Hand-over after the visit to a builder of 200 mm wafer cluster tools.

They need a pneumatic rectangular slit valve between the transfer chamber and each process chamber. Open, a robot passes a wafer through it. Shut, it parts the two vacuums. Volume is 400 a year.

What it fits:
- Process side: SEMI E21 flange with edge claws, 46 x 236 mm clear, the slit's middle 50 mm below the valve's top, two 10 mm locating pins 300 mm apart.
- Transfer side: four M8 bolts, 325 mm apart across, in rows 33.5 mm above and 51.5 mm below the slit's middle.
- The chamber faces are 70 mm apart. Each chamber brings its own O-ring. The drive hangs below and may not project past either face.
- Air by two G1/8 ports. Signals by a round seven-pole socket.

Limits: 380 mm wide, 465 mm high overall, 12.5 kg.

Duty:
- Vacuum to 1e-9 mbar, leak below 1e-9 mbar l/s.
- Shut, it stands 1 bar difference from either side. Before opening, the chambers are equalised to 30 mbar.
- Air supply 4.5 to 6 bar, proof pressure 9 bar.
- If the air fails, a shut valve stays shut and tight, and an open one stays out of the robot's way.
- A stroke takes 2 s at most.
- 750,000 cycles between services. The sealing parts must then be changed with the valve still bolted to the tool.
- The chamber end is baked at 100 °C. The drive sees 50 °C in use.
- Particles are their main worry: no metal rubbing on metal and no grease in the vacuum.
- One volt-free contact each for open and shut, 24 V, 0.1 A. There is no other electrical supply.

We are a precision machining shop for vacuum equipment and assemble by hand in a clean room. Deep pockets have to be cut with our long-reach 16 mm cutter.

**Design reasoning**

**What the gate has to carry**

The sealing line encloses about 14,250 mm². One bar on that is 1.4 kN. I design for 1.2 bar, to cover overshoot while venting: 1.7 kN, from either side. The 30 mbar left at opening is 43 N.

Heights below count from the slit's middle.

**Shutting without rubbing**

1. *One straight stroke onto a stepped seat.* The usual alternative lifts a flat gate and then presses it sideways on the slit. Against reverse pressure, that sideways drive would have to supply 1.7 kN plus the seal's squeeze, through a second motion. Here the gate only rises. The seal crosses above the slit, runs down both ends at 60°, turns through the gate's thickness on two shoulders and returns on a ledge below the slit. Every part of the loop faces upward, so one push squeezes it all. Vertical ends would get no squeeze from a vertical push.

2. *A bonded seal.* The loop changes depth at each shoulder, so a blue FKM ridge is moulded onto the 6061-T6 gate. It is 3 mm high and closes to 2.4 mm, a 20% squeeze.

3. *Pressure goes into the body, not the drive.* Ten PEEK buttons on the gate's back stand 0.3 mm off the body and take pressure toward the slit. Two 5 mm end clips and a 2 mm centre plate, all of 17-4PH, stand 0.3 mm off the gate's front and take the reverse. At 30 mbar the stems bend about 0.07 mm at the gate, and nominal guide play adds about 0.1 mm, so at that play the gaps stay open while the gate moves.

**Thrust inside a 70 mm gap**

4. *Two cylinders.* Two 41.3 mm bores have 2,679 mm² and give 1,206 N at 4.5 bar, about 1.8 N per mm of seal. One cylinder of equal area needs a 58.4 mm bore. Its 29.2 mm radius does not fit, because the stems' plane lies 24.5 mm from the transfer face. The two stems stand 130 mm apart, and a yoke keeps them in step.

5. *53 mm of stroke.* The free seal's top sits at 28.1 mm with the gate shut. It drops to −24.9 mm, below the clear opening's edge at −23 mm.

6. *Bellows for the moving seal.* A sliding rod seal would need grease at the vacuum. Each stem instead has an edge-welded bellows, 28 mm outside, stretching from 35 to 88 mm. Guides and PFPE grease stay on its air side. The bellows stands in a cup sunk 34.5 mm into the housing, which saves height.

**Staying put when the air fails**

7. *A wedge, not a closing spring.* A spring that replaced the closing thrust would push 1,206 N. Opening air on the rod sides gives only 1,026 N at 4.5 bar, so at that pressure the valve would not open. Instead a small spring slides a hardened pin with an 8° cone under a bar on the yoke. Friction holds it.

8. *The pin is also the sequence valve.* Opening air first reaches the pin's 50 mm piston: 1,649 mm² × 0.45 MPa = 742 N. The pin's waist feeds the main cylinders only once the cone is out.

9. *Open is held, not locked.* The atmosphere in the two bellows lifts the gate with about 80 N. The pin's 45° tip drops into a dimple in the bar and holds an estimated 135 N. Closing air overrides it.

**Getting at the seal**

10. *The drive leaves downward.* Eight M8 screws hold the bonnet under the body. With them out, drive and gate come down together and the body stays bolted up. Two knurled screws carry the drive meanwhile.

**Making 400 a year**

- Body, bonnet, gate, yoke, air pad: milled 6061-T6. The body's front opening is a 320 x 83 mm oval, so that the seat is reached in one set-up. Its gate pocket is 16.5 mm wide for the 16 mm cutter.
- Housing: 6061-T6, gun-drilled, milled, honed and hard-anodised. Its five long air drillings start from outside faces and are plugged.
- Connector base: milled acetal.
- Gate seal: compression-moulded on the gate, with no undercut along the stroke.
- Stems: 17-4PH, turned, milled and ground.
- Lock pin and bar: 420, machined, hardened, then ground on their working faces.
- Bellows: welded from 0.1 mm rings, so both end pieces need 0.25 mm weld lips.
- End rings, collars, cups: turned 316L. Pistons, glands, caps: turned 6061-T6. Buttons: turned PEEK.
- End clips: 17-4PH, milled and aged.
- Centre plate, covers, lock cap: laser-cut sheet, with holes that leave a land under each countersink. Bumpers are cut from polyurethane sheet.
- Lock spring: coiled from spring steel.
- Bought: screws, washers, pins, O-rings, bushes, guide sleeves, wear bands, circlips, plugs, magnet, reed switches, socket.

**Order of assembly**

1. Weld each bellows to its end ring and collar, the collar to the stem, and the cup to the end ring. Leak-test.
2. Fit plugs, guide sleeves and glands to the housing.
3. Hold the yoke in its window and lower both stems through it. Screw on yoke and lock bar.
4. Fit spool seals, lock pin, spring and cap, then pistons, cylinder caps and circlips.
5. Screw on the bonnet. Fit the gate with its buttons.
6. Screw clips and plate into the body, lower it over the gate and tighten the bonnet.
7. Fit switches, connector base, socket and air pad.
8. Shut the gate at 4.5 bar, tighten its screws through the oval and set the lock bar on the cone. Set the switches and fit the covers. Cycle and helium-test.

**Check against the brief**

- Clear opening 46 x 236: met at nominal sizes only. The centre plate's edge lies on the upper limit, so its tolerance may run upward only.
- SEMI E21 flange: pins (300 mm apart) and slit height (50 mm below the top) met. Claw grip to be worked out from the buyer's claws and tested: the step is 5 mm deep at top and bottom but 1 mm at the ends, where the bolt holes leave only 3 mm of metal.
- M8 pattern (325 mm; 33.5 and 51.5 mm), two G1/8 ports, seven-pole socket: met. To ask the buyer: where the M8 heads go, as the process face has no recess for them, and whether the transfer chamber's O-ring runs outside the oval.
- 70 mm between faces, drive inside them: met at nominal sizes only. The cover screws' heads are closest, 0.25 mm inside at nominal sizes; the play of cups and dowels can use 0.2 mm of that, so the drive has to be set square when the bonnet is tightened. Tilt and the other tolerances have to be added up.
- Width and height: met, 340 of 380 mm and 419 of 465 mm.
- Mass: met, 11.2 of 12.5 kg.
- Vacuum and leak rate: to be tested.
- 1 bar toward the slit: to be tested. Under 1.2 bar the upper buttons bear only on a strip above the slit, at about 27 MPa. The lower ones first touch on a 1 mm strip above the gate pocket, at about 50 MPa. PEEK's creep at 100 °C has to be worked out.
- 1 bar in reverse: to be tested. At 1.2 bar an end clip's finger takes about 730 N, 14 mm from its screws. In 2 mm sheet, with holes and countersinks taken off, the section there would keep a modulus of 4.0 mm³, so alone it would see about 2,500 MPa, far above its yield, and at 1 bar still about 2,100 MPa. The end clips are therefore 5 mm thick: the 4 mm of width that the countersinks leave gives at least 4 × 5²/6 = 16.7 mm³, so about 610 MPa at 1.2 bar, below the yield of aged 17-4PH, 725 MPa even at H1150. Each clip pries on its upper edge, about 5.5 mm above the screws, which pulls them with 730 × 19.5/5.5 = 2,590 N, or about 1,290 N each. On the 8.3 mm² that the vent hole leaves of an M4 screw this is about 155 MPa, against a yield of 450 MPa for A4-70. The 6 mm of thread in the body carry it at about 35 MPa of shear. The seal's grip, the stems and the screw heads share the load by an unknown amount; the gate's bow between the clips must be calculated.
- Opening at 4.5 bar: to be tested. The pin has 742 N against an estimated 700 N in the worst case, when the valve was shut at 6 bar. The 6% between them is within the guess: measure the friction, or enlarge the pin's piston.
- 9 bar proof: to be tested, at 10 bar. The hoop stress is low: 1 MPa × 21.15/1.85 = 11 MPa at the air gallery, against 275 MPa yield.
- Air failure, shut: to be tested. The gate should sink about 0.07 mm and keep about 18% squeeze.
- Air failure, open: to be tested, 135 N against 80 to 100 N.
- 2 s stroke: to be tested. A 1.2 mm throttle in each port sets it.
- 750,000 cycles: to be tested on bellows, seal, and the drive's O-rings and guides, which slide up to 750,000 × 106 mm = 79.5 km.
- Temperatures: to be tested, with the chamber end at 120 °C for margin. A bake also soaks the resting drive, including its polyurethane bumpers. Their temperature is still to be calculated: above about 80 °C they need another rubber.
- No metal rubbing, no grease in vacuum: "no grease" is met, as the bellows keep it on their air side. Rubbing and particles are to be tested, because wide or worn guides could close the 0.3 mm gaps; their play needs a limit. The seal's rubber wipes about 1 mm along the 60° ends as it closes.
- Position contacts: the two reed switches, rated 24 V and 0.1 A, need no supply; to be tested hot, because the magnet weakens.
- Seal change in place: drive and gate come out downward, as asked. The new gate's alignment is to be tested, because the transfer chamber covers the oval through which its screws are tightened on the seat. A setting jig with a copy of the seat is needed, and isn't drawn yet.

design.py (build123d, millimetres) builds the pieces and their assembly, and ends with product, the parts list, where each made piece names the folder of its shop programs. Its other words: bodies: what moves as one, the first standing still; joins: how the copies of a body hold; joints: a tree, each at 0 in the pose drawn; after: joints that move first; holds_by: the pair that keeps a setting, or hand, or load; flexible: thin and springy; stops: copies that meet at the end of a range; springs: their two ends; order: each copy with the way it comes from, and how far; show: about six seconds of the product at work; stands: false if it is held, hung or bolted down; mounted: what a wall, door or bench holds; along: threaded on before the wire is fixed; part_of: the larger machine; yearly: how many are made in a year; spec: the ratings, loads, sizes and flows of such a product; harnesses: wires and cables with their ends, holds and runs, cut to length. Part 1 of 2:

FILE: design.py
"""Pneumatic slit valve 46 x 236: one straight stroke on twin stems, bellows sealed, wedged shut without air."""
import math

from build123d import *


# The stems stand in y = 0. Heights on body, gate, seal, clips and plate count from the slit's middle.
# Body
BODY_W, BODY_TOP, BODY_FOOT = 340, 50, -100
FRONT, BACK = -24.5, 45.5
SLIT_W, SLIT_H, SLIT_R = 248, 47, 8.5  # leaves the 236 x 46 of SEMI E21 clear inside its corners
PIN_X, PIN_D, PIN_L, PIN_IN = 150, 10, 20, 12  # SEMI E21 locating pins
PIN_SEAT, DOWEL_SEAT = 9.97, 4.98  # reamed under size for m6 pins
OVAL_W, OVAL_H, OVAL_Z = 320, 83, -3.5
BOLT_D, BOLTS = 9, [(s * 162.5, z) for s in (-1, 1) for z in (33.5, -51.5)]
FLANGE_T, CLAW_STEP, CLAW_DEPTH, WAIST_DEPTH = 10, 2, 5, 8.5  # ledges for the chambers' claws
HEEL_Y, HEEL_H = 25, 8
END_DEPTHS = (1, 1.5, 2)  # claw step, heel and waist at the ends: kept outside the bolt holes
CLIP_Y, BOSS_Y, WALL_Y = -7.3, 1, 8  # the three floors inside the oval
SEAT_Z, SHOULDER_Z, KNEE_X, SLOPE = 27.5, -1, 137.5, 60
CROWN_R, KNEE_R, RUNOUT_R = 12, 8, 5.5
POCKET_X, POCKET_W, POCKET_DEPTH, POCKET_END_DEPTH = 148.5, 16.5, 68, 78.5
RELIEF_D = 32  # room for the bellows
# Gate and seal
STROKE, STEM_X = 53, 65
GATE_X, GATE_T, GATE_FOOT, GATE_BEVEL = 151.5, 14, -39.5, 26
LUG_W, LUG_FOOT, LUG_R, LUG_HOLE_Z = 30, -46.5, 3.2, -40.5
TONGUE_W, TONGUE_T, TONGUE_TOP, TONGUE_R = 16.6, 5, -34.2, 2.2
TONGUE_Y = -1  # leaves the fork's rear prong a diameter of thread
SEAL_GAP = 2.4
BEAD_H, BEAD_R, BEAD_FLANK = 3, 0.6, 25  # 60 Shore A, drawn free: 4.5 bar squeezes it by 20%
BEAD_YS, BEAD_TURN_X = (-4.2, 4.2), 143.5  # upper and lower run
BUTTON_D, BUTTON_T, BUTTON_SEAT, BUTTON_L, BUTTON_VENT = 9, 0.7, 4, 3.5, 1  # keep the gate's metal off the body
BUTTON_FLAT, BUTTON_LEAD = 8, 0.4  # the bevel leads them past the slit's edges
BUTTONS = [(s * x, z) for z, xs in ((21, (20, 60, 100)), (-35, (35, 100))) for x in xs for s in (-1, 1)]
# Clips and centre plate
CLIP_T, CLIP_X, CLIP_Z, CLIP_PITCH = 5, 142, 9.5, 10.5  # 2 mm sheet would yield under reverse pressure
CLIP_HALF = [(4.5, -16), (4.5, -10.5), (10, -2), (10, 3), (6.5, 6.5)]
FINGER_LEAD, FINGER_ANGLE = 0.7, 30  # bevel that leads the gate in
PLATE_T, PLATE_W, PLATE_H, PLATE_Z, PLATE_PITCH, PLATE_SCREW_Z, PLATE_NOTCH_R = 2, 47, 14.5, 23, 31.5, 31, 8.5
# Bonnet
BONNET_W, BONNET_H, BONNET_END_T, THICK = 335, 16, 8, 48
FOOT_X, FOOT_L, FOOT_W = 134, 30, 11  # four pads between the screw heads
SCREW_Y, BONNET_HOLE, WASHER_T = 16.5, 8.4, 1.6
BONNET_SCREWS = [(s * x, y) for s in (-1, 1) for x in (110, 158.5) for y in (-SCREW_Y, SCREW_Y)]
JACK_HOLES = [(s * 132, 18.5) for s in (-1, 1)]
DOWELS, DOWEL_D, DOWEL_L, DOWEL_IN = [(s * FOOT_X, -18) for s in (-1, 1)], 5, 16, 10
THUMBS, NOTCH_W, NOTCH_H = [(s * 36.5, -16) for s in (-1, 1)], 16.6, 5.5
HOUSING_SCREWS = [(s * 86.5, y) for s in (-1, 1) for y in (-17.5, 17.5)]
HEAD_D, HEAD_SINK = 9.5, 6
RING_Y, RING_R, GROOVE_W, GROOVE_DEPTH = 10.2, 19.5, 2.6, 1.5  # for a cord of 2
SNIFF_W, SNIFF_DEPTH = 3, 0.8  # leak-test notch
# Housing
HOUSING_W, HOUSING_H, HOUSING_BEVEL = 187, 253, 1.5
VEE_W, VEE_H, VEE_R = 39, 31, 6.5
COVER_W, COVER_H, COVER_T, COVER_R, COVER_Z, COVER_PLAY = 178, 207, 1, 8, 108, 0.2
COVER_SCREWS = [(x, z) for x in (-82, 82) for z in (-96, 96)]
BORE, BORE_DEPTH, MOUTH, MOUTH_DEPTH = 41.3, 93, 42, 7.8  # 1 5/8 inch cylinders
CIRCLIP_Z, CIRCLIP_D, CIRCLIP_W = 4, 44.5, 1.85  # DIN 472 groove
WINDOW_W, WINDOW_Z0, WINDOW_Z1, WINDOW_R = 156, 118, 204, 8.5
WEB_Y0, WEB_Y1 = 12.7, 16.7  # wall between yoke and switches
CHANNEL_W, CHANNEL_Y = 28, -13.5  # room for the lock bar
WELL_W, WELL_Z0, WELL_Z1, TRAY_Z1 = 80, 22, 59, 93  # through well and shallow tray save weight
HOLLOW, HOLLOW_Y, HOLLOW_DEPTH = (88, 24), 8.5, 45  # saves weight
AIR_D, FEED_D, PLUG_D, PLUG_L, PLUG_SINK = 4, 2.5, 5, 5.5, 5.8  # drillings, shut by ball expanders
CROSS_Y, OPEN_Z, CLOSE_Z = -0.5, 90, 17  # from cylinder to cylinder
CLOSE_RISER, OPEN_RISER, RISER_LEAN = (-88.5, 11.5), (-85, -8.5), 3  # the opening one leans to pass the gland
SUPPLY_X, SUPPLY_Z = -20, 99  # where opening air enters the lock cylinder
GALLERY_D, GALLERY_W, GALLERY_RAMP = 42.3, 5, 1.5  # the piston seal passes the closing ports free
SCALLOP_D, SCALLOP_W = 20, 3  # joins riser and gallery
VENT_X, VENT_D = 52, 4  # the bellows breathe into the window
DUCT, DUCT_W = [(-70, 128), (-84, 108), (-84, 25)], 5.2  # for the switch leads
OUTLET_Y, OUTLET_L, OUTLET_W, OUTLET_DEPTH = 17, 11, 4.2, 10.5
# Stem, bellows and cylinder
STEM_D, STEM_L, STEM_HEAD_D = 15.95, 252, 15.5  # the collar stands on the step under the head
FORK_W, FORK_FLAT_Y, FORK_SLIT, FORK_SLIT_L = TONGUE_T + 0.05, -6.5, 1, 19
BELLOWS_OD, BELLOWS_ID, BELLOWS_L = 28, 17, 88  # the stem, under a film of PFPE grease, guides it against buckling
WELD_LIP_T, WELD_LIP_ROOT, DISH_D, DISH_DEPTH = 0.25, 26, 24.5, 0.3  # the end diaphragms are edge-welded to thin lips
COLLAR_T, COLLAR_NECK, COLLAR_H, COLLAR_BORE = 2, 18.5, 4, STEM_HEAD_D + 0.04
END_RING_H, END_RING_RIM, END_RING_STEP, END_RING_BORE = 3.5, 1.25, 0.5, 20
CUP_OD, CUP_ID, CUP_DROP, CUP_FLANGE, CUP_FLANGE_T, CUP_LIP = 34, 31.5, 34.5, 43, 3, 3.5
CUP_TUBE, CUP_BAND = 33.5, 4  # room for the end ring's weld under the centring band
CUP_SEAT_D, CUP_SEAT_DEPTH = CUP_OD + 0.1, CUP_DROP + 1  # the cups centre the housing on the bonnet
CUP_STEPS = [(CUP_FLANGE + 0.4, CUP_FLANGE_T), (CUP_OD + 2 * GROOVE_W, CUP_FLANGE_T + GROOVE_DEPTH),
             (CUP_OD + 0.2, BONNET_H + 0.5)]
BUSH_ID, BUSH_OD, BUSH_L = 16, 18, 15
SLEEVE_L, SLEEVE_Z = 15, 205  # the upper bearing ends under the bellows
GLAND_SEAT, GLAND_D, GLAND_L, GLAND_BORE, GLAND_FLANGE, GLAND_FLANGE_T = 25, 24.96, 24, 16.3, 32, 3
GLAND_GROOVE, ROD_GROOVE, KEEP_GROOVE = (21.8, 5.4, 2.7), (20.2, 0, 3.3), (21, 14.9, 4.2)  # root, start, width
GLAND_MOUTH = 26.6  # lead-in for the O-ring
PISTON_D, PISTON_H, PILOT_D, PILOT_DEPTH = 41, 16, STEM_D + 0.03, 5.5
PISTON_RING_D, PISTON_RING_DEPTH, PISTON_HEAD_D, PISTON_SINK = 10.6, 1.15, 11, 5
PISTON_GROOVE, BAND_GROOVE = (36.8, 10.6, 3.5), (38.2, 4.5, 4.2)
CAP_D, CAP_T, CAP_BOSS, CAP_H, CAP_Z, CAP_GROOVE = 41.2, 9, 32, 11.25, 5.75, (36.9, 3.6, 3.5)
BUMPER_D, BUMPER_BORE, BUMPER_T, BUMPER_SEAT, BUMPER_SINK = 28, 12, 3, 28.4, 1
# Yoke, lock and switches
YOKE_W, YOKE_FRONT, YOKE_BACK, YOKE_H, YOKE_Z, YOKE_HOLE = 152, -14, 10.5, 20, 186, 6.1
BAR_W, BAR_T, BAR_HEAD_W, BAR_SCREW_XS = 23, 8, 58, (-21, -7, 7, 21)
BAR_HOLE, BAR_HEAD_D, BAR_SINK = 7, 11.5, 4  # the bar is set on the pin's cone, with the gate shut at 4.5 bar
LOCK_BORE, LOCK_MOUTH, LOCK_GUIDE, LOCK_D, LOCK_L = 50, 51.2, 20, 19.94, 29
LOCK_HEAD_D, LOCK_HEAD_T, LOCK_BOSS_D, LOCK_BOSS_T = 49.85, 5.5, 25, 0.5
WEDGE_ANGLE, WEDGE_L, TIP_L = 8, 3, 1.5  # a cone that holds by friction, and a 45 degree tip that doesn't
LOCK_STROKE, TAKE_UP = 5.5, 2.5  # out, and further in as the seal sets or the body grows
DETENT_DEPTH, DETENT_PLAY = 1.2, 0.3  # holds the open gate against the bellows' lift; closing air overrides it
# The pin is the spool of a sequence valve: its waist vents the rod sides, and feeds them only once the cone is out
SPOOL_D, SPOOL_FROM, SPOOL_TO, SPOOL_TAPER = 18, 6.2, 15.2, 2.7
SPOOL_RING_YS, SPOOL_RING_D, SPOOL_RING_W = (CROSS_Y - 4.2, CROSS_Y + 4.2), 23.1, 2.4
FLUTE_D, VENT_FLUTE_L, FEED_FLUTE_L = 3, 6.8, 2
HEAD_GROOVE = (46.5, 24.9, 2.7)
LOCK_CAP_W, LOCK_CAP_H, LOCK_CAP_T, LOCK_VENT_D = 72, 54, 2, 4
LOCK_SCREWS = [(x, z) for x in (-28, 28) for z in (-18, 18)]
SPRING_OD, SPRING_WIRE, SPRING_SEAT = 14, 2, 14.5
MAGNET_X, MAGNET_Z, MAGNET_D, MAGNET_T = 50, -5, 6, 3
SWITCH_X, SWITCH_L, SWITCH_W, SWITCH_PITCH, SWITCH_EAR = 57, 23, 7, 14, 3.5
SWITCH_BEYOND, SWITCH_TRIM = 13, 2  # each is slid along the stroke until it closes 1.2 before the end
BAY_W, BAY_Z0, BAY_Z1 = 24, 99, 210
# Air pad and connector
PAD_T, PAD_W, PAD_H, PAD_Z, PAD_SCREW_Z, PAD_HEAD_D, PAD_SINK = 12, 36, 65, 179.5, 27, 8, 4.5
PORTS = [(-10.5, 15.5), (10.5, -15.5)]  # open, close
PORT_D, PORT_PITCH, PORT_CORE, PORT_THREAD, PORT_DEPTH = 9.728, 0.907, 8.8, 7.5, 9.2  # G1/8, ISO 228
THROTTLE_D, PORT_RING_D, PORT_RING_DEPTH = 1.2, 8.2, 1.15
BASE_T, BASE_W, BASE_H, BASE_Z, BASE_EAR_T, BASE_BAND = 12, 41, 35, 27.5, 8.5, 22
BASE_SCREWS = [(y, z) for y in (-16.5, 16.5) for z in (-14.2, 14.2)]
BASE_ROOM, BASE_ROOM_DEPTH, BASE_HOLE = (38, 16, 3.2), 4.4, 15
SOCKET_H, SOCKET_SCREW_Y, SOCKET_EAR_T = 18, 15.5, 4.5

BODY_Z = HOUSING_H + BONNET_H - BODY_FOOT
SIDE, FACE = HOUSING_W / 2, THICK / 2
COVER_Y = FACE - COVER_T
BUMPER_Z = CAP_Z + CAP_H - BUMPER_SINK
PISTON_Z = BUMPER_Z + BUMPER_T + STROKE
STEM_Z = PISTON_Z + PISTON_H - PILOT_DEPTH
FORK_Z = BODY_Z + LUG_FOOT - STEM_Z
STEM_HOLES = (YOKE_Z - STEM_Z, BODY_Z + LUG_HOLE_Z - STEM_Z)
BELLOWS_Z = HOUSING_H - CUP_DROP + END_RING_H
COLLAR_Z = BELLOWS_Z + BELLOWS_L
WEDGE = math.tan(math.radians(WEDGE_ANGLE))
TIP_D = LOCK_D - 2 * WEDGE_L * WEDGE - 2 * TIP_L
BAR_FOOT = OPEN_Z + LOCK_D / 2 - BAR_T * WEDGE - YOKE_Z
DETENT_Z, DETENT_D = OPEN_Z + STROKE - YOKE_Z, round(TIP_D + 2 * DETENT_PLAY, 1)
LOCK_Y, LOCK_SHANK = YOKE_FRONT, LOCK_L - LOCK_HEAD_T - LOCK_BOSS_T
SPRING_L = LOCK_L + LOCK_STROKE
LOCK_FLOOR, LOCK_CAP_Y = LOCK_Y + LOCK_SHANK - TAKE_UP, LOCK_Y + SPRING_L
VENT_FLUTE, FEED_FLUTES = (0, OPEN_Z + LOCK_GUIDE / 2), [(s * LOCK_GUIDE / 2, OPEN_Z) for s in (-1, 1)]
SUPPLY_Y = OPEN_RISER[1] - (HOUSING_H - SUPPLY_Z) * math.tan(math.radians(RISER_LEAN))
SCALLOP = Vector(CLOSE_RISER) + (Vector(-STEM_X, 0) - Vector(CLOSE_RISER)).normalized() * SCALLOP_D / 2
KEEP_Z = BORE_DEPTH + KEEP_GROOVE[1] + KEEP_GROOVE[2] / 2
STEMS = (-STEM_X, STEM_X)
SWITCH_ZS = (YOKE_Z + MAGNET_Z - STROKE - SWITCH_BEYOND, YOKE_Z + MAGNET_Z + SWITCH_BEYOND)
SWITCH_SCREWS = [(SWITCH_X + side * SWITCH_W, z + s * SWITCH_PITCH / 2) for side, z in zip((-1, 1), SWITCH_ZS) for s in (-1, 1)]
END_STEPS = list(zip(END_DEPTHS, (FRONT + FLANGE_T, *[FRONT + FLANGE_T + CLAW_STEP] * 2),
                     (BACK - FLANGE_T, BACK - FLANGE_T - CLAW_STEP, HEEL_Y)))
CLIP_SCREWS = [(x + s * CLIP_PITCH / 2, CLIP_Z) for x in (-CLIP_X, CLIP_X) for s in (-1, 1)]
CLIP_SCREWS += [(s * PLATE_PITCH / 2, PLATE_SCREW_Z) for s in (-1, 1)]

PITCH = {3: 0.5, 4: 0.7, 5: 0.8, 6: 1, 8: 1.25}
CLEAR = {3: 3.4, 4: 4.5, 5: 5.5, 6: 6.6}
SINK_D, CLIP_HOLE, COVER_SINK, COVER_HOLE = 8, 5.1, 7.5, 6.2  # M4 countersinks, and the holes that leave them a land
CLIP_RELIEF, COVER_RELIEF = 5.4, 6.2  # countersinks beneath, so that the heads clamp the sheet
# Blind threads: size, length
BONNET_TAP, THUMB_TAP, CLIP_TAP, HOUSING_TAP = (8, 18), (4, 11), (4, 11.5), (5, 12)
COVER_TAP, PAD_TAP, BASE_TAP, SWITCH_TAP = (4, 6), (4, 10), (3, 6.5), (3, 5.5)
LOCK_TAP, KEEP_TAP, STEM_TAP = (4, 11.5), (4, 12.5), (6, 13)
UP, DOWN = (Align.CENTER, Align.CENTER, Align.MIN), (Align.CENTER, Align.CENTER, Align.MAX)
STAND, HANG = (Align.CENTER, Align.MIN), (Align.CENTER, Align.MAX)


# Places whose z axis points out of the named side
def front(x, y, z):
    return Location((x, y, z), (90, 0, 0))


def back(x, y, z):
    return Location((x, y, z), (-90, 0, 0))


def left(x, y, z):
    return Location((x, y, z), (0, -90, 0))


def right(x, y, z):
    return Location((x, y, z), (0, 90, 0))


def below(x, y, z):
    return Location((x, y, z), (180, 0, 0))


def upright(y):
    """Sketch plane (x, z) at depth y; it extrudes toward the front."""
    return Plane.XZ.offset(-y)


# Air drillings: mouth, depth
DRILLINGS = [(Location((*OPEN_RISER, HOUSING_H), (-RISER_LEAN, 0, 0)), HOUSING_H - SUPPLY_Z + 3),
             (below(*CLOSE_RISER, 0), PAD_Z + PORTS[1][1] + 3),
             (left(-SIDE, SUPPLY_Y, SUPPLY_Z), SIDE + SUPPLY_X + 2),
             *[(right(SIDE, CROSS_Y, z), SIDE + STEM_X - BORE / 2 + 2) for z in (OPEN_Z, CLOSE_Z)]]


def holes(places, d, depth):
    with Locations(*places):
        Cylinder(d / 2, depth, align=DOWN, mode=Mode.SUBTRACT)


def tapped(places, d, length):
    holes(places, d, length)
    holes(places, d - PITCH[d], length + 2 * PITCH[d])


def countersinks(places, d):
    with Locations(*places):
        Cone(1, d / 2, d / 2 - 1, align=DOWN, mode=Mode.SUBTRACT)


def lead_ins(places, mouth, d, length):
    with Locations(*places):
        Cone(d / 2, mouth / 2, length, align=DOWN, mode=Mode.SUBTRACT)


def turned(profile, grooves=()):
    """A round piece from its (diameter, z) corners, less outside grooves (root, start, width)."""
    with BuildPart() as piece:
        with BuildSketch(Plane.XZ):
            with BuildLine():
                Polyline([(d / 2, z) for d, z in profile], close=True)
            make_face()
            for root, start, width in grooves:
                with Locations((root / 2, start)):
                    Rectangle(root, width, align=Align.MIN, mode=Mode.SUBTRACT)
        revolve(axis=Axis.Z)
    return piece.part


def tube(outer, inner, length):
    return turned([(inner, 0), (outer, 0), (outer, length), (inner, length)])


def seat_line(run, gap, end):
    """The seat's upper (run 1) or lower (-1) line out to x = end, moved off the seat by gap."""
    knee = KNEE_X - run * gap * math.tan(math.radians(SLOPE / 2))
    crown = knee - abs(run * SEAT_Z - SHOULDER_Z) / math.tan(math.radians(SLOPE))
    half = [(crown, run * SEAT_Z - gap), (knee, SHOULDER_Z - gap), (end, SHOULDER_Z - gap)]
    radii = [CROWN_R - run * gap, KNEE_R + run * gap]
    with BuildLine() as line:
        FilletPolyline([(-x, z) for x, z in half[::-1]] + half, radius=radii[::-1] + radii)
    return line.wire()


def under_seat(run, gap, end, foot):
    with BuildSketch() as area:
        with BuildLine():
            add(seat_line(run, gap, end))
            Polyline((end, SHOULDER_Z - gap), (end, foot), (-end, foot), (-end, SHOULDER_Z - gap))
        make_face()
    return area.sketch


def oval():
    with BuildSketch() as area:
        with Locations((0, OVAL_Z)):
            SlotOverall(OVAL_W, OVAL_H)
    return area.sketch


def seat_pocket(run):
    end = OVAL_W / 2 - RUNOUT_R
    with BuildSketch() as area:
        add(under_seat(run, 0, end, -OVAL_H))
        with Locations((-end, OVAL_Z), (end, OVAL_Z)):
            Circle(RUNOUT_R)
            Rectangle(2 * RUNOUT_R, OVAL_H / 2, align=HANG)
        add(oval(), mode=Mode.INTERSECT)
    return area.sketch


def round_gate_and_stems(half_width, radius):
    with BuildSketch() as area:
        SlotCenterToCenter(2 * POCKET_X, 2 * half_width)
        with Locations(*[(x, 0) for x in STEMS]):
            Circle(radius)
        fillet(area.vertices().filter_by(lambda v: abs(abs(v.X) - STEM_X) < radius), 6)
    return area.sketch


def make_body():
    claw, heel = BACK - FLANGE_T, BODY_FOOT - HEEL_H
    toe = BODY_FOOT - BONNET_H
    with BuildPart() as body:
        with BuildSketch(Plane.YZ):
            Polygon((FRONT, BODY_FOOT), (HEEL_Y, BODY_FOOT), (HEEL_Y, heel), (claw - CLAW_STEP, heel),
                    (claw - CLAW_STEP, toe + CLAW_DEPTH), (claw, toe + CLAW_DEPTH), (claw, toe), (BACK, toe),
                    (BACK, BODY_TOP), (FRONT, BODY_TOP), align=None)
            with Locations(((FRONT + BACK) / 2, BODY_TOP)):
                waist = BACK - FRONT - 2 * FLANGE_T
                Rectangle(waist, CLAW_DEPTH, align=HANG, mode=Mode.SUBTRACT)
                Rectangle(waist - 2 * CLAW_STEP, WAIST_DEPTH, align=HANG, mode=Mode.SUBTRACT)
        extrude(amount=BODY_W / 2, both=True)
        for depth, y0, y1 in END_STEPS:
            with Locations(*[(s * BODY_W / 2, (y0 + y1) / 2, 0) for s in (-1, 1)]):
                Box(2 * depth, y1 - y0, BODY_W, mode=Mode.SUBTRACT)
        for area, floor in ((oval(), CLIP_Y), (seat_pocket(1), BOSS_Y), (seat_pocket(-1), WALL_Y)):
            extrude(upright(floor) * area, floor - FRONT, dir=(0, -1, 0), mode=Mode.SUBTRACT)
        with BuildSketch(upright(BACK)):
            RectangleRounded(SLIT_W, SLIT_H, SLIT_R)
        extrude(amount=BACK, mode=Mode.SUBTRACT)
        with BuildSketch(Plane.XY.offset(BODY_FOOT)):
            add(round_gate_and_stems(POCKET_W / 2, RELIEF_D / 2))
        extrude(amount=POCKET_DEPTH, mode=Mode.SUBTRACT)
        holes([below(s * POCKET_X, 0, BODY_FOOT) for s in (-1, 1)], POCKET_W, POCKET_END_DEPTH)
        holes([front(x, FRONT, z) for x, z in BOLTS], BOLT_D, BACK - FRONT)
        holes([back(s * PIN_X, BACK, 0) for s in (-1, 1)], PIN_SEAT, PIN_IN)
        holes([back(s * PIN_X, BACK, 0) for s in (-1, 1)], PIN_D - 0.2, PIN_IN + 1)
        holes([below(x, y, BODY_FOOT) for x, y in DOWELS], DOWEL_D + 0.1, DOWEL_L - DOWEL_IN + 1)
        tapped([below(x, y, BODY_FOOT) for x, y in BONNET_SCREWS], *BONNET_TAP)
        tapped([below(x, y, BODY_FOOT) for x, y in THUMBS], *THUMB_TAP)
        tapped([front(x, CLIP_Y, z) for x, z in CLIP_SCREWS], *CLIP_TAP)
        countersinks([front(x, CLIP_Y, z) for x, z in CLIP_SCREWS], CLIP_RELIEF)
    return body.part


def gate_outline(run):
    """The blade (run 1) or the ledge behind it (-1)."""
    with BuildSketch() as area:
        add(under_seat(run, SEAL_GAP, GATE_X, GATE_FOOT))
        chamfer(area.vertices().group_by(Axis.Y)[0], GATE_BEVEL)
        with Locations(*[(x, GATE_FOOT) for x in STEMS]):
            Rectangle(LUG_W, GATE_FOOT - LUG_FOOT, align=HANG)
        fillet(area.vertices().filter_by(lambda v: abs(abs(v.X) - STEM_X) < LUG_W), LUG_R)
    return area.sketch


def fork_pockets():
    with BuildSketch() as area:
        with Locations(*[(x, TONGUE_TOP) for x in STEMS]):
            RectangleRounded(TONGUE_W, TONGUE_W, TONGUE_R, align=HANG)
    return area.sketch


def gate_blank():
    with BuildPart() as blank:
        for run in (1, -1):
            extrude(upright(0) * gate_outline(run), GATE_T / 2, dir=(0, -run, 0))
    return blank.part


def button_places():
    return [back(x, 0 if z > 0 else GATE_T / 2, z) for x, z in BUTTONS]


def make_gate():
    with BuildPart() as gate:
        add(gate_blank())
        for s in (-1, 1):
            extrude(upright(TONGUE_Y + s * TONGUE_T / 2) * fork_pockets(), GATE_T, dir=(0, s, 0), mode=Mode.SUBTRACT)
        holes([front(x, -GATE_T / 2, LUG_HOLE_Z) for x in STEMS], CLEAR[6], GATE_T)
        holes(button_places(), BUTTON_SEAT, BUTTON_L)
        holes(button_places(), BUTTON_SEAT - 0.2, BUTTON_L + 1)
    return gate.part


def make_gate_seal():
    """One loop: over the blade, round on each shoulder, and back along the ledge."""
    foot, flank = SHOULDER_Z - SEAL_GAP, math.radians(BEAD_FLANK)
    apex = BEAD_H - BEAD_R + BEAD_R / math.sin(flank)
    half = apex * math.tan(flank)
    with BuildSketch() as bead:
        Polygon((-half, 0), (half, 0), (0, apex), align=None)
        fillet(bead.vertices().group_by(Axis.Y)[-1], BEAD_R)
    with BuildPart() as seal:
        for run, y in zip((1, -1), BEAD_YS):
            section = Pos(run * BEAD_TURN_X, y, foot) * (Plane.YZ * bead.face())
            sweep(section, upright(y) * seat_line(run, SEAL_GAP, BEAD_TURN_X))
            revolve(section, Axis((run * BEAD_TURN_X, sum(BEAD_YS) / 2, 0), (0, 0, 1)), 180)
    return seal.part


def make_end_clip():
    with BuildPart() as clip:
        with BuildSketch():
            Polygon(*CLIP_HALF, *[(-x, y) for x, y in CLIP_HALF[::-1]], align=None)
        extrude(amount=CLIP_T)
        underside = clip.faces().sort_by(Axis.Z)[0]
        chamfer(underside.edges().sort_by(Axis.Y)[0], FINGER_LEAD, angle=FINGER_ANGLE, reference=underside)
        screws = [(s * CLIP_PITCH / 2, 0, CLIP_T) for s in (-1, 1)]
        holes(screws, CLIP_HOLE, CLIP_T)
        countersinks(screws, SINK_D)
    return clip.part


def plate_outline():
    with BuildSketch() as area:
        RectangleRounded(PLATE_W, PLATE_H, 1, align=STAND)
        with Locations((0, PLATE_H)):
            Circle(PLATE_NOTCH_R, mode=Mode.SUBTRACT)
    return area.sketch


def make_centre_plate():
    with BuildPart() as plate:
        extrude(plate_outline(), PLATE_T)
        screws = [(s * PLATE_PITCH / 2, PLATE_SCREW_Z - PLATE_Z, PLATE_T) for s in (-1, 1)]
        holes(screws, CLIP_HOLE, PLATE_T)
        countersinks(screws, SINK_D)
    return plate.part


def thumb_notches():
    with BuildSketch() as area:
        with Locations(*[(x, y - NOTCH_W / 2) for x, y in THUMBS]):
            SlotCenterToCenter(NOTCH_W, NOTCH_W, rotation=90)
    return area.sketch


def bonnet_pads():
    with BuildSketch() as area:
        Rectangle(HOUSING_W, THICK)
        with GridLocations(2 * FOOT_X, THICK - FOOT_W, 2, 2):
            Rectangle(FOOT_L, FOOT_W)
    return area.sketch


def make_bonnet():
    with BuildPart() as bonnet:
        extrude(bonnet_pads(), BONNET_H)
        with Locations((0, 0, BONNET_H)):
            Box(BONNET_W, THICK, BONNET_END_T, align=DOWN)
        extrude(thumb_notches(), NOTCH_H, mode=Mode.SUBTRACT)
        track = round_gate_and_stems(RING_Y, RING_R).wire()
        groove = Face(track.offset_2d(GROOVE_W / 2), [track.offset_2d(-GROOVE_W / 2)])
        extrude(Pos(0, 0, BONNET_H) * groove, GROOVE_DEPTH, dir=(0, 0, -1), mode=Mode.SUBTRACT)
        with Locations((0, -(FACE + RING_Y) / 2, BONNET_H)):
            Box(SNIFF_W, FACE - RING_Y, SNIFF_DEPTH, align=DOWN, mode=Mode.SUBTRACT)
        for d, depth in CUP_STEPS:
            holes([below(x, 0, 0) for x in STEMS], d, depth)
        for places, d, depth in ((BONNET_SCREWS, BONNET_HOLE, BONNET_H), (THUMBS, CLEAR[4], BONNET_H),
                                 (HOUSING_SCREWS, CLEAR[5], BONNET_H), (HOUSING_SCREWS, HEAD_D, HEAD_SINK),
                                 (JACK_HOLES, 5, BONNET_H), (DOWELS, DOWEL_SEAT, DOWEL_IN),
                                 (DOWELS, DOWEL_D - 0.2, DOWEL_IN + 1)):
            holes([(x, y, BONNET_H) for x, y in places], d, depth)
    return bonnet.part


def rounded(width, z0, z1, radius=WINDOW_R):
    with BuildSketch() as area:
        with Locations((0, z0)):
            RectangleRounded(width, z1 - z0, radius, align=STAND)
    return area.sketch


def cover_recess():
    half = COVER_H / 2 + COVER_PLAY
    return rounded(COVER_W + 2 * COVER_PLAY, COVER_Z - half, COVER_Z + half, COVER_R + COVER_PLAY)


def finger_vees():
    with BuildSketch() as area:
        with Locations(*[(x, VEE_W / 2 - FACE) for x, _ in THUMBS]):
            Polygon((0, 0), (-34, -34), (34, -34), align=None)
        fillet(area.vertices().group_by(Axis.Y)[-1], VEE_R)
    return area.sketch


def housing_rooms():
    """Window for the yoke, channel for the lock bar, tray and well, seat of the lock's cap, bay for the switches."""
    return (rounded(WINDOW_W, WINDOW_Z0, WINDOW_Z1), rounded(CHANNEL_W, TRAY_Z1 - 10, WINDOW_Z0 + 10),
            rounded(WELL_W, WELL_Z0, TRAY_Z1), rounded(WELL_W, WELL_Z0, WELL_Z1),
            rounded(LOCK_CAP_W + 1, OPEN_Z - LOCK_CAP_H / 2 - 0.5, WINDOW_Z0 + 10),
            Pos(SWITCH_X, 0) * rounded(BAY_W, BAY_Z0, BAY_Z1, 3.2))


def make_housing():
    window, channel, tray, well, cap_seat, bay = housing_rooms()
    with BuildPart() as housing:
        Box(HOUSING_W, THICK, HOUSING_H, align=UP)
        chamfer(housing.edges().filter_by(Axis.Z), HOUSING_BEVEL)
        for area, floor, way in ((cover_recess(), -COVER_Y, -1), (cover_recess(), COVER_Y, 1), (window, WEB_Y0, -1),
                                 (window, WEB_Y1, 1), (channel, CHANNEL_Y, -1), (tray, CHANNEL_Y, -1), (well, FACE, -1),
                                 (cap_seat, LOCK_CAP_Y, 1), (bay, WEB_Y1, 1)):
            extrude(upright(floor) * area, THICK, dir=(0, way, 0), mode=Mode.SUBTRACT)
        with BuildSketch(upright(WEB_Y1)):
            for a, b in zip(DUCT, DUCT[1:]):
                SlotCenterPoint((Vector(a) + Vector(b)) / 2, b, DUCT_W)
        extrude(amount=-FACE, mode=Mode.SUBTRACT)
        with BuildSketch(left(-SIDE, OUTLET_Y, BASE_Z)):
            SlotOverall(OUTLET_L, OUTLET_W)
        extrude(amount=-OUTLET_DEPTH, mode=Mode.SUBTRACT)
        extrude(Pos(0, 0, HOUSING_H) * finger_vees(), VEE_H, dir=(0, 0, -1), mode=Mode.SUBTRACT)
        with BuildSketch(Location((0, HOLLOW_Y, HOUSING_H))):
            RectangleRounded(*HOLLOW, WINDOW_R)
        extrude(amount=-HOLLOW_DEPTH, mode=Mode.SUBTRACT)
        tapped([(x, y, HOUSING_H) for x, y in HOUSING_SCREWS], *HOUSING_TAP)
        # Cylinders and guides
        for d, depth in ((MOUTH, MOUTH_DEPTH), (BORE, BORE_DEPTH), (GLAND_SEAT, WINDOW_Z0 + WINDOW_R), (BUSH_OD, HOUSING_H)):
            holes([below(x, 0, 0) for x in STEMS], d, depth)
        holes([below(x, 0, CIRCLIP_Z) for x in STEMS], CIRCLIP_D, CIRCLIP_W)
        countersinks([below(x, 0, MOUTH_DEPTH) for x in STEMS], MOUTH)
        holes([below(x, 0, CLOSE_Z - GALLERY_W / 2) for x in STEMS], GALLERY_D, GALLERY_W)
        lead_ins([below(x, 0, CLOSE_Z + GALLERY_W / 2) for x in STEMS], GALLERY_D, BORE, GALLERY_RAMP)
        countersinks([below(x, 0, BORE_DEPTH) for x in STEMS], GLAND_MOUTH)
        tapped([front(x, -COVER_Y, KEEP_Z) for x in STEMS], *KEEP_TAP)
        countersinks([front(x, -COVER_Y, KEEP_Z) for x in STEMS], SINK_D)
        holes([(x, 0, HOUSING_H) for x in STEMS], CUP_SEAT_D, CUP_SEAT_DEPTH)
        holes([(s * VENT_X, 0, HOUSING_H) for s in (-1, 1)], VENT_D, HOUSING_H - WINDOW_Z1)
        # Lock cylinder and sequence valve
        holes([back(0, FACE, OPEN_Z)], LOCK_BORE, FACE - LOCK_FLOOR)
        lead_ins([back(0, LOCK_CAP_Y, OPEN_Z)], LOCK_MOUTH, LOCK_BORE, (LOCK_MOUTH - LOCK_BORE) / 2 / math.tan(math.radians(30)))
        holes([back(0, FACE, OPEN_Z)], LOCK_GUIDE, THICK)
        holes([back(0, y + SPOOL_RING_W / 2, OPEN_Z) for y in SPOOL_RING_YS], SPOOL_RING_D, SPOOL_RING_W)
        holes([front(VENT_FLUTE[0], CHANNEL_Y, VENT_FLUTE[1])], FLUTE_D, VENT_FLUTE_L)
        holes([back(x, LOCK_FLOOR, z) for x, z in FEED_FLUTES], FLUTE_D, FEED_FLUTE_L)
        tapped([back(x, LOCK_CAP_Y, OPEN_Z + z) for x, z in LOCK_SCREWS], *LOCK_TAP)
        countersinks([back(x, LOCK_CAP_Y, OPEN_Z + z) for x, z in LOCK_SCREWS], CLIP_RELIEF)
        # Air passages
        for mouth, depth in DRILLINGS:
            holes([mouth], AIR_D, depth)
            holes([mouth * Pos(0, 0, 1)], PLUG_D, PLUG_SINK + 1)
        holes([(SCALLOP.X, SCALLOP.Y, CLOSE_Z + GALLERY_W / 2)], SCALLOP_D, SCALLOP_W)
        holes([back(SUPPLY_X, LOCK_FLOOR, SUPPLY_Z)], AIR_D, LOCK_FLOOR - SUPPLY_Y + 1)
        for (y, z), (x, _) in zip(PORTS, (OPEN_RISER, CLOSE_RISER)):
            holes([left(-SIDE, y, PAD_Z + z)], FEED_D, SIDE + x)
        # Covers, switches, pad and connector
        screws = [face(x, y, COVER_Z + z) for face, y in ((front, -COVER_Y), (back, COVER_Y)) for x, z in COVER_SCREWS]
        tapped(screws, *COVER_TAP)
        countersinks(screws, COVER_RELIEF)
        tapped([back(x, WEB_Y1, z) for x, z in SWITCH_SCREWS], *SWITCH_TAP)
        tapped([left(-SIDE, 0, PAD_Z + s * PAD_SCREW_Z) for s in (-1, 1)], *PAD_TAP)
        tapped([left(-SIDE, y, BASE_Z + z) for y, z in BASE_SCREWS], *BASE_TAP)
    return housing.part


def make_cover():
    with BuildPart() as cover:
        with BuildSketch():
            RectangleRounded(COVER_W, COVER_H, COVER_R)
        extrude(amount=COVER_T)
        screws = [(x, y, COVER_T) for x, y in COVER_SCREWS]
        holes(screws, COVER_HOLE, COVER_T)
        countersinks(screws, COVER_SINK)
    return cover.part


def make_air_pad():
    with BuildPart() as pad:
        with BuildSketch(Plane.YZ):
            RectangleRounded(PAD_W, PAD_H, 1)
        extrude(amount=-PAD_T)
        for d, depth in ((PORT_D, PORT_THREAD), (PORT_CORE, PORT_DEPTH), (THROTTLE_D, PAD_T)):
            holes([left(-PAD_T, y, z) for y, z in PORTS], d, depth)
        holes([right(0, y, z) for y, z in PORTS], PORT_RING_D, PORT_RING_DEPTH)
        with Locations(*[left(-PAD_T, 0, s * PAD_SCREW_Z) for s in (-1, 1)]):
            CounterBoreHole(CLEAR[4] / 2, PAD_HEAD_D / 2, PAD_SINK)
    return pad.part


def make_connector_base():
    with BuildPart() as base:
        for height, thickness in ((BASE_H, BASE_EAR_T), (BASE_BAND, BASE_T)):
            Box(thickness, BASE_W, height, align=(Align.MAX, Align.CENTER, Align.CENTER))
        with BuildSketch(Plane.YZ):
            RectangleRounded(*BASE_ROOM)
        extrude(amount=-BASE_ROOM_DEPTH, mode=Mode.SUBTRACT)
        holes([right(0, 0, 0)], BASE_HOLE, BASE_T)
        holes([right(0, y, z) for y, z in BASE_SCREWS], CLEAR[3], BASE_T)
        holes([right(0, s * SOCKET_SCREW_Y, 0) for s in (-1, 1)], 3, BASE_T)
    return base.part


def make_yoke():
    with BuildPart() as yoke:
        with Locations((0, (YOKE_FRONT + YOKE_BACK) / 2, 0)):
            Box(YOKE_W, YOKE_BACK - YOKE_FRONT, YOKE_H)
        holes([(x, 0, YOKE_H / 2) for x in STEMS], BUSH_ID, YOKE_H)
        holes([front(x, YOKE_FRONT, 0) for x in STEMS], YOKE_HOLE, -YOKE_FRONT)
        holes([front(x, YOKE_FRONT, 0) for x in BAR_SCREW_XS], 6, YOKE_BACK - YOKE_FRONT)
        holes([back(MAGNET_X, YOKE_BACK, MAGNET_Z)], MAGNET_D + 0.1, MAGNET_T)
    return yoke.part


def bar_outline(foot=BAR_FOOT):
    with BuildSketch() as area:
        RectangleRounded(BAR_HEAD_W, YOKE_H, 3)
        Rectangle(BAR_W, -foot, align=HANG)
        fillet(area.vertices().sort_by_distance((0, -YOKE_H / 2, 0))[:2], 5)
    return area.sketch


def make_lock_bar():
    with BuildPart() as bar:
        extrude(bar_outline(), BAR_T)
        with BuildSketch(Plane.YZ):  # ramp for the pin's cone
            Polygon((BAR_FOOT, 0), (BAR_FOOT + BAR_T * WEDGE, 0), (BAR_FOOT, BAR_T), align=None)
        extrude(amount=BAR_W, both=True, mode=Mode.SUBTRACT)
        lead_ins([below(0, DETENT_Z, 0)], DETENT_D + 2 * DETENT_DEPTH, DETENT_D, DETENT_DEPTH)
        with Locations(*[(x, 0, BAR_T) for x in BAR_SCREW_XS]):
            CounterBoreHole(BAR_HOLE / 2, BAR_HEAD_D / 2, BAR_SINK)
    return bar.part


# Outsides of the turned pieces, (diameter, z), each from the end that is turned first
BUTTON = [(BUTTON_SEAT - 0.4, -BUTTON_L), (BUTTON_SEAT + 0.06, 0.5 - BUTTON_L), (BUTTON_SEAT + 0.06, 0), (BUTTON_D, 0)]
BUTTON_FACE = [(BUTTON_FLAT, BUTTON_T), (BUTTON_D, BUTTON_T - BUTTON_LEAD)]
STEM_FOOT = [(14.5, 0), (STEM_D, 2)]
STEM_HEAD = [(STEM_HEAD_D - 1.6, STEM_L), (STEM_HEAD_D, STEM_L - 0.8), (STEM_HEAD_D, COLLAR_Z - STEM_Z)]
COLLAR = [(COLLAR_NECK, COLLAR_H), (COLLAR_NECK, COLLAR_T), (WELD_LIP_ROOT, COLLAR_T), (WELD_LIP_ROOT, WELD_LIP_T),
          (BELLOWS_OD, WELD_LIP_T), (BELLOWS_OD, 0)]
END_RING = [(BELLOWS_OD, END_RING_H), (BELLOWS_OD, END_RING_RIM + END_RING_STEP), (CUP_ID - 0.04, END_RING_RIM + END_RING_STEP),
            (CUP_ID - 0.04, END_RING_RIM), (CUP_TUBE, END_RING_RIM), (CUP_TUBE, 0)]
LIP_RELIEF = (WELD_LIP_ROOT, END_RING_RIM + END_RING_STEP, END_RING_H - WELD_LIP_T - END_RING_RIM - END_RING_STEP)
CUP_FOOT = END_RING_RIM - CUP_DROP
CUP = [(CUP_TUBE, CUP_FOOT), (CUP_TUBE, -CUP_BAND - 1), (CUP_OD, -CUP_BAND), (CUP_OD, 0), (CUP_FLANGE, 0),
       (CUP_FLANGE, CUP_FLANGE_T)]
CUP_SPIGOT = [(CUP_OD, CUP_FLANGE_T + CUP_LIP), (CUP_OD, CUP_FLANGE_T)]
GLAND = [(GLAND_D - 0.8, GLAND_L), (GLAND_D, GLAND_L - 1.2), (GLAND_D, 0), (GLAND_FLANGE, 0),
         (GLAND_FLANGE, -GLAND_FLANGE_T)]
GLAND_INSIDE = [(BUSH_OD + 0.6, GLAND_L), (BUSH_OD, GLAND_L - 0.8), (BUSH_OD, GLAND_L - BUSH_L - 0.5),
                (GLAND_BORE, GLAND_L - BUSH_L - 0.5), (GLAND_BORE, -GLAND_FLANGE_T)]
PILOT_Z = PISTON_H - PILOT_DEPTH
PILOT = [(PILOT_D + 0.6, PISTON_H), (PILOT_D, PISTON_H - 0.3), (PILOT_D, PILOT_Z), (PISTON_RING_D, PILOT_Z)]
PISTON = [(PISTON_D - 1, PISTON_H), (PISTON_D, PISTON_H - 0.5), (PISTON_D, 0)]
CAP = [(CAP_BOSS, CAP_H), (CAP_BOSS, CAP_T), (CAP_D - 1, CAP_T), (CAP_D, CAP_T - 1), (CAP_D, 2.35),
       (MOUTH - 0.1, 2), (MOUTH - 0.1, 0)]
LOCK_NOSE = [(TIP_D, -WEDGE_L - TIP_L), (TIP_D + 2 * TIP_L, -WEDGE_L), (LOCK_D, 0)]
LOCK_WAIST = [(LOCK_D, SPOOL_FROM), (SPOOL_D, SPOOL_FROM + SPOOL_TAPER), (SPOOL_D, SPOOL_TO - SPOOL_TAPER), (LOCK_D, SPOOL_TO)]
LOCK_HEAD = [(LOCK_D, LOCK_SHANK), (LOCK_BOSS_D, LOCK_SHANK), (LOCK_BOSS_D + 1, LOCK_L - LOCK_HEAD_T),
             (LOCK_HEAD_D, LOCK_L - LOCK_HEAD_T), (LOCK_HEAD_D, LOCK_L)]
SHANK_RELIEF = (19.4, LOCK_SHANK - 1.5, 1.5)


def make_gate_button():
    return turned([(BUTTON_VENT, -BUTTON_L), *BUTTON, *BUTTON_FACE[::-1], (BUTTON_VENT, BUTTON_T)])


def make_stem():
    with BuildPart() as stem:
        add(turned([(0, 0), *STEM_FOOT, (STEM_D, COLLAR_Z - STEM_Z), *STEM_HEAD[::-1], (0, STEM_L)]))
        tapped([below(0, 0, 0)], *STEM_TAP)
        with Locations((0, TONGUE_Y, STEM_L)):
            Box(STEM_D, FORK_W, STEM_L - FORK_Z, align=DOWN, mode=Mode.SUBTRACT)
            Box(2 * STEM_D, FORK_SLIT, FORK_SLIT_L, align=DOWN, mode=Mode.SUBTRACT)  # lets the fork pinch the gate
        with Locations((0, FORK_FLAT_Y, FORK_Z)):
            Box(STEM_D, STEM_D, STEM_D, align=(Align.CENTER, Align.MAX, Align.MIN), mode=Mode.SUBTRACT)
        holes([front(0, -STEM_D, z) for z in STEM_HOLES], 6, 2 * STEM_D)
        holes([back(0, 0, STEM_HOLES[1])], CLEAR[6], STEM_D)
    return stem.part


def make_bellows():
    return tube(BELLOWS_OD, BELLOWS_ID, BELLOWS_L)


def make_bellows_collar():
    return turned([(COLLAR_BORE, COLLAR_H), *COLLAR, (DISH_D, 0), (DISH_D, DISH_DEPTH), (COLLAR_BORE, DISH_DEPTH)])


def make_bellows_end_ring():
    floor = END_RING_H - DISH_DEPTH
    return turned([(END_RING_BORE, floor), (DISH_D, floor), (DISH_D, END_RING_H), *END_RING, (END_RING_BORE, 0)], [LIP_RELIEF])


def make_bellows_cup():
    return turned([(CUP_ID, CUP_FOOT), *CUP, *CUP_SPIGOT[::-1], (CUP_ID, CUP_FLANGE_T + CUP_LIP)])


def make_gland():
    root, start, width = ROD_GROOVE
    with BuildPart() as gland:
        add(turned(GLAND + GLAND_INSIDE[::-1], [GLAND_GROOVE, KEEP_GROOVE]))
        holes([below(0, 0, start)], root, width)
    return gland.part

def make_piston():
    floor = PILOT_Z - PISTON_RING_DEPTH
    with BuildPart() as piston:
        add(turned([(CLEAR[6], floor), (PISTON_RING_D, floor), *PILOT[::-1], *PISTON, (CLEAR[6], 0)], [PISTON_GROOVE, BAND_GROOVE]))
        holes([below(0, 0, 0)], PISTON_HEAD_D, PISTON_SINK)
    return piston.part


def make_cylinder_cap():
    floor = CAP_H - BUMPER_SINK
    return turned([(0, floor), (BUMPER_SEAT, floor), (BUMPER_SEAT, CAP_H), *CAP, (0, 0)], [CAP_GROOVE])


def make_bumper():
    return tube(BUMPER_D, BUMPER_BORE, BUMPER_T)


def make_lock_pin():
    return turned([(0, -WEDGE_L - TIP_L), *LOCK_NOSE, *LOCK_WAIST, *LOCK_HEAD, (SPRING_SEAT, LOCK_L), (SPRING_SEAT, 0), (0, 0)],
                  [HEAD_GROOVE, SHANK_RELIEF])


def make_lock_cap():
    with BuildPart() as cap:
        with BuildSketch():
            RectangleRounded(LOCK_CAP_W, LOCK_CAP_H, WINDOW_R)
            Circle(LOCK_VENT_D / 2, mode=Mode.SUBTRACT)
        extrude(amount=LOCK_CAP_T)
        screws = [(x, y, LOCK_CAP_T) for x, y in LOCK_SCREWS]
        holes(screws, CLIP_HOLE, LOCK_CAP_T)
        countersinks(screws, SINK_D)
    return cap.part


def make_lock_spring():
    return tube(SPRING_OD, SPRING_OD - 2 * SPRING_WIRE, SPRING_L)


# Bought parts
def shank(d, length):
    return [(d, 0.12 * d - length), (0.76 * d, -length), (0, -length)]


def with_socket(blank, top, key, depth):
    with BuildPart() as screw:
        add(blank)
        with BuildSketch(Plane.XY.offset(top)):
            RegularPolygon(key / 2, 6, major_radius=False)
        extrude(amount=-depth, mode=Mode.SUBTRACT)
    return screw.part


def with_cross(blank, top, span):
    with BuildPart() as screw:
        add(blank)
        with BuildSketch(Plane.XZ, Plane.YZ):
            Polygon((-0.5, top - span / 2), (0.5, top - span / 2), (span / 2, top), (-span / 2, top), align=None)
        extrude(amount=span / 9, both=True, mode=Mode.SUBTRACT)
    return screw.part


def vented(screw):
    return screw - Cylinder(0.4, 50)


def make_cap_screw(d, length):
    head, key = {4: (7, 3), 5: (8.5, 4), 6: (10, 5), 8: (13, 6)}[d]
    blank = turned([(0, d), (0.9 * head, d), (head, 0.9 * d), (head, 0), (d, 0), *shank(d, length)])
    return with_socket(blank, d, key, 0.55 * d)


def make_low_screw(length):
    return with_socket(turned([(0, 4), (9, 4), (10, 3.5), (10, 0), (6, 0), *shank(6, length)]), 4, 4, 3)


def make_sunk_screw(length):
    return with_cross(turned([(0, 0), (7.5, 0), (7.5, -0.25), (4, -2), *shank(4, length)]), 0, 4.4)


def make_pan_screw(length):
    return with_cross(turned([(0, 2.4), (3.2, 2.4), (4.8, 1.9), (5.6, 1), (5.6, 0), (3, 0), *shank(3, length)]), 2.4, 3)


def make_plug():
    with BuildPart() as plug:
        Cylinder(PLUG_D / 2 + 0.03, PLUG_L, align=UP)  # as expanded by its ball
        holes([(0, 0, PLUG_L)], PLUG_D - 1.2, PLUG_L / 2)
        with Locations((0, 0, PLUG_L / 2)):
            Sphere(PLUG_D / 2 - 0.4)
    return plug.part


def make_thumb_screw():
    with BuildPart() as screw:
        add(turned([(0, 5), (14.6, 5), (16, 4.3), (16, 0), (4, 0), *shank(4, 20)]))
        with PolarLocations(8.2, 20):
            Cylinder(0.7, 5, align=UP, mode=Mode.SUBTRACT)
    return screw.part


def make_dowel(d, length):
    return turned([(0, 0), (d - 1.2, 0), (d, 0.6), (d, length - 0.6), (d - 1.2, length), (0, length)])


def make_o_ring(bore, cord):
    return Torus((bore + cord) / 2, cord / 2)


def make_bonnet_ring():
    with BuildPart() as ring:
        with BuildSketch(Plane.YZ):
            with Locations((RING_Y, 0)):
                Circle(1)
        sweep(path=round_gate_and_stems(RING_Y, RING_R).wire())
    return ring.part


def make_wear_band():
    with BuildPart() as band:
        add(tube(BORE - 0.08, BAND_GROOVE[0], 4))
        with Locations((BORE / 2, 0, 0)):
            Box(8, 2, 4, align=UP, mode=Mode.SUBTRACT)
    return band.part


def make_circlip(groove, thickness, width, lug):
    with BuildPart() as ring:
        with BuildSketch():
            Circle(groove / 2)
            with Locations((0, -0.2 * width)):
                Circle(groove / 2 - 0.8 * width, mode=Mode.SUBTRACT)
            Rectangle(2 * lug, groove, align=HANG, mode=Mode.SUBTRACT)
            eye = math.sqrt((groove / 2 - 0.55 * lug) ** 2 - lug ** 2)
            with Locations((-lug, -eye), (lug, -eye)):
                Circle(lug / 2)
                Circle(lug / 4.5, mode=Mode.SUBTRACT)
        extrude(amount=thickness)
    return ring.part


def make_reed_switch():
    with BuildPart() as switch:
        with BuildSketch(Location((SWITCH_W, 0))):
            Rectangle(SWITCH_W, SWITCH_L)
            with GridLocations(0, SWITCH_PITCH, 1, 2):
                SlotCenterToCenter(2 * SWITCH_TRIM, 3.2, rotation=90, mode=Mode.SUBTRACT)
        extrude(amount=SWITCH_EAR)
        Box(SWITCH_W, SWITCH_L, 6, align=UP)
    return switch.part


def make_socket():
    with BuildPart() as socket:
        add(turned([(0, -4), (14.5, -4), (14.5, 0), (28, 0), (28, 6), (27, 6.5), (22, 6.5), (22, 9), (24.5, 9.7),
                    (24.5, 10.3), (22.4, 11.2), (24.5, 12.1), (24.5, 12.7), (22, 13.5), (19, 13.5),
                    (19, SOCKET_H - 0.5), (18, SOCKET_H), (0, SOCKET_H)]))
        with BuildSketch():
            SlotCenterToCenter(2 * SOCKET_SCREW_Y, 8, rotation=90)
        extrude(amount=SOCKET_EAR_T)
        ears = [(0, s * SOCKET_SCREW_Y, SOCKET_EAR_T) for s in (-1, 1)]
        holes(ears, CLEAR[3], SOCKET_EAR_T)
        holes([below(*ear) for ear in ears], 6, 3)
        poles = [(0, 0), *[(p.position.X, p.position.Y) for p in PolarLocations(5, 6)]]
        holes([(x, y, SOCKET_H) for x, y in poles], 2, 9)
        with Locations(*[(x, y, -4) for x, y in poles]):
            Cylinder(0.8, 4, align=DOWN)  # solder cups
    return socket.part


def middle(groove):
    return groove[1] + groove[2] / 2


if __name__ == "__main__":
    clip, cover, stem, piston, gland = make_end_clip(), make_cover(), make_stem(), make_piston(), make_gland()
    bush = tube(BUSH_OD + 0.06, BUSH_ID, BUSH_L)  # over size as sold, ISO 3547
    bore_ring = make_o_ring(36.6, 2.62)  # stretched onto its groove
    bonnet_screw, clip_screw, cover_screw = make_cap_screw(8, 25), vented(make_sunk_screw(12)), make_sunk_screw(6)
    joint_z, head_y = HOUSING_H + BONNET_H, FACE + (SINK_D - COVER_SINK) / 2
    washer_z = joint_z - BONNET_END_T - WASHER_T
    assembly = Compound(children=[
        Location((0, 0, BODY_Z)) * make_body(),  # Body-1
        *[back(s * PIN_X, BACK - PIN_IN, BODY_Z) * make_dowel(PIN_D, PIN_L) for s in (-1, 1)],  # Locating pin
        *[front(s * CLIP_X, CLIP_Y, BODY_Z + CLIP_Z) * clip for s in (-1, 1)],  # End clip
        front(0, CLIP_Y, BODY_Z + PLATE_Z) * make_centre_plate(),  # Centre plate-1
        *[front(x, CLIP_Y - (PLATE_T if z == PLATE_SCREW_Z else CLIP_T), BODY_Z + z) * clip_screw for x, z in CLIP_SCREWS],  # Clip screw
        Location((0, 0, BODY_Z)) * make_gate(),  # Gate-1
        Location((0, 0, BODY_Z)) * make_gate_seal(),  # Gate seal-1
        *[Location((0, 0, BODY_Z)) * place * make_gate_button() for place in button_places()],  # Gate button
        *[front(x, FORK_FLAT_Y, BODY_Z + LUG_HOLE_Z) * vented(make_cap_screw(6, 14)) for x in STEMS],  # Gate screw
        Location((0, 0, HOUSING_H)) * make_bonnet(),  # Bonnet-1
        Location((0, 0, joint_z - GROOVE_DEPTH / 2)) * make_bonnet_ring(),  # Bonnet O-ring-1
        *[Location((x, y, joint_z - DOWEL_IN)) * make_dowel(DOWEL_D, DOWEL_L) for x, y in DOWELS],  # Bonnet dowel
        *[Location((x, y, washer_z)) * tube(15, 8.4, WASHER_T) for x, y in BONNET_SCREWS],  # Washer
        *[below(x, y, washer_z) * bonnet_screw for x, y in BONNET_SCREWS],  # Bonnet screw
        *[below(x, y, HOUSING_H + NOTCH_H) * make_thumb_screw() for x, y in THUMBS],  # Thumb screw
        *[Location((x, y, joint_z - HEAD_SINK)) * make_cap_screw(5, 20) for x, y in HOUSING_SCREWS],  # Housing screw
        Location() * make_housing(),  # Housing-1
        *[mouth * Pos(0, 0, -PLUG_SINK) * make_plug() for mouth, _ in DRILLINGS],  # Plug
        *[Location((x, 0, STEM_Z)) * stem for x in STEMS],  # Stem
        *[Location((x, 0, BELLOWS_Z)) * make_bellows() for x in STEMS],  # Bellows
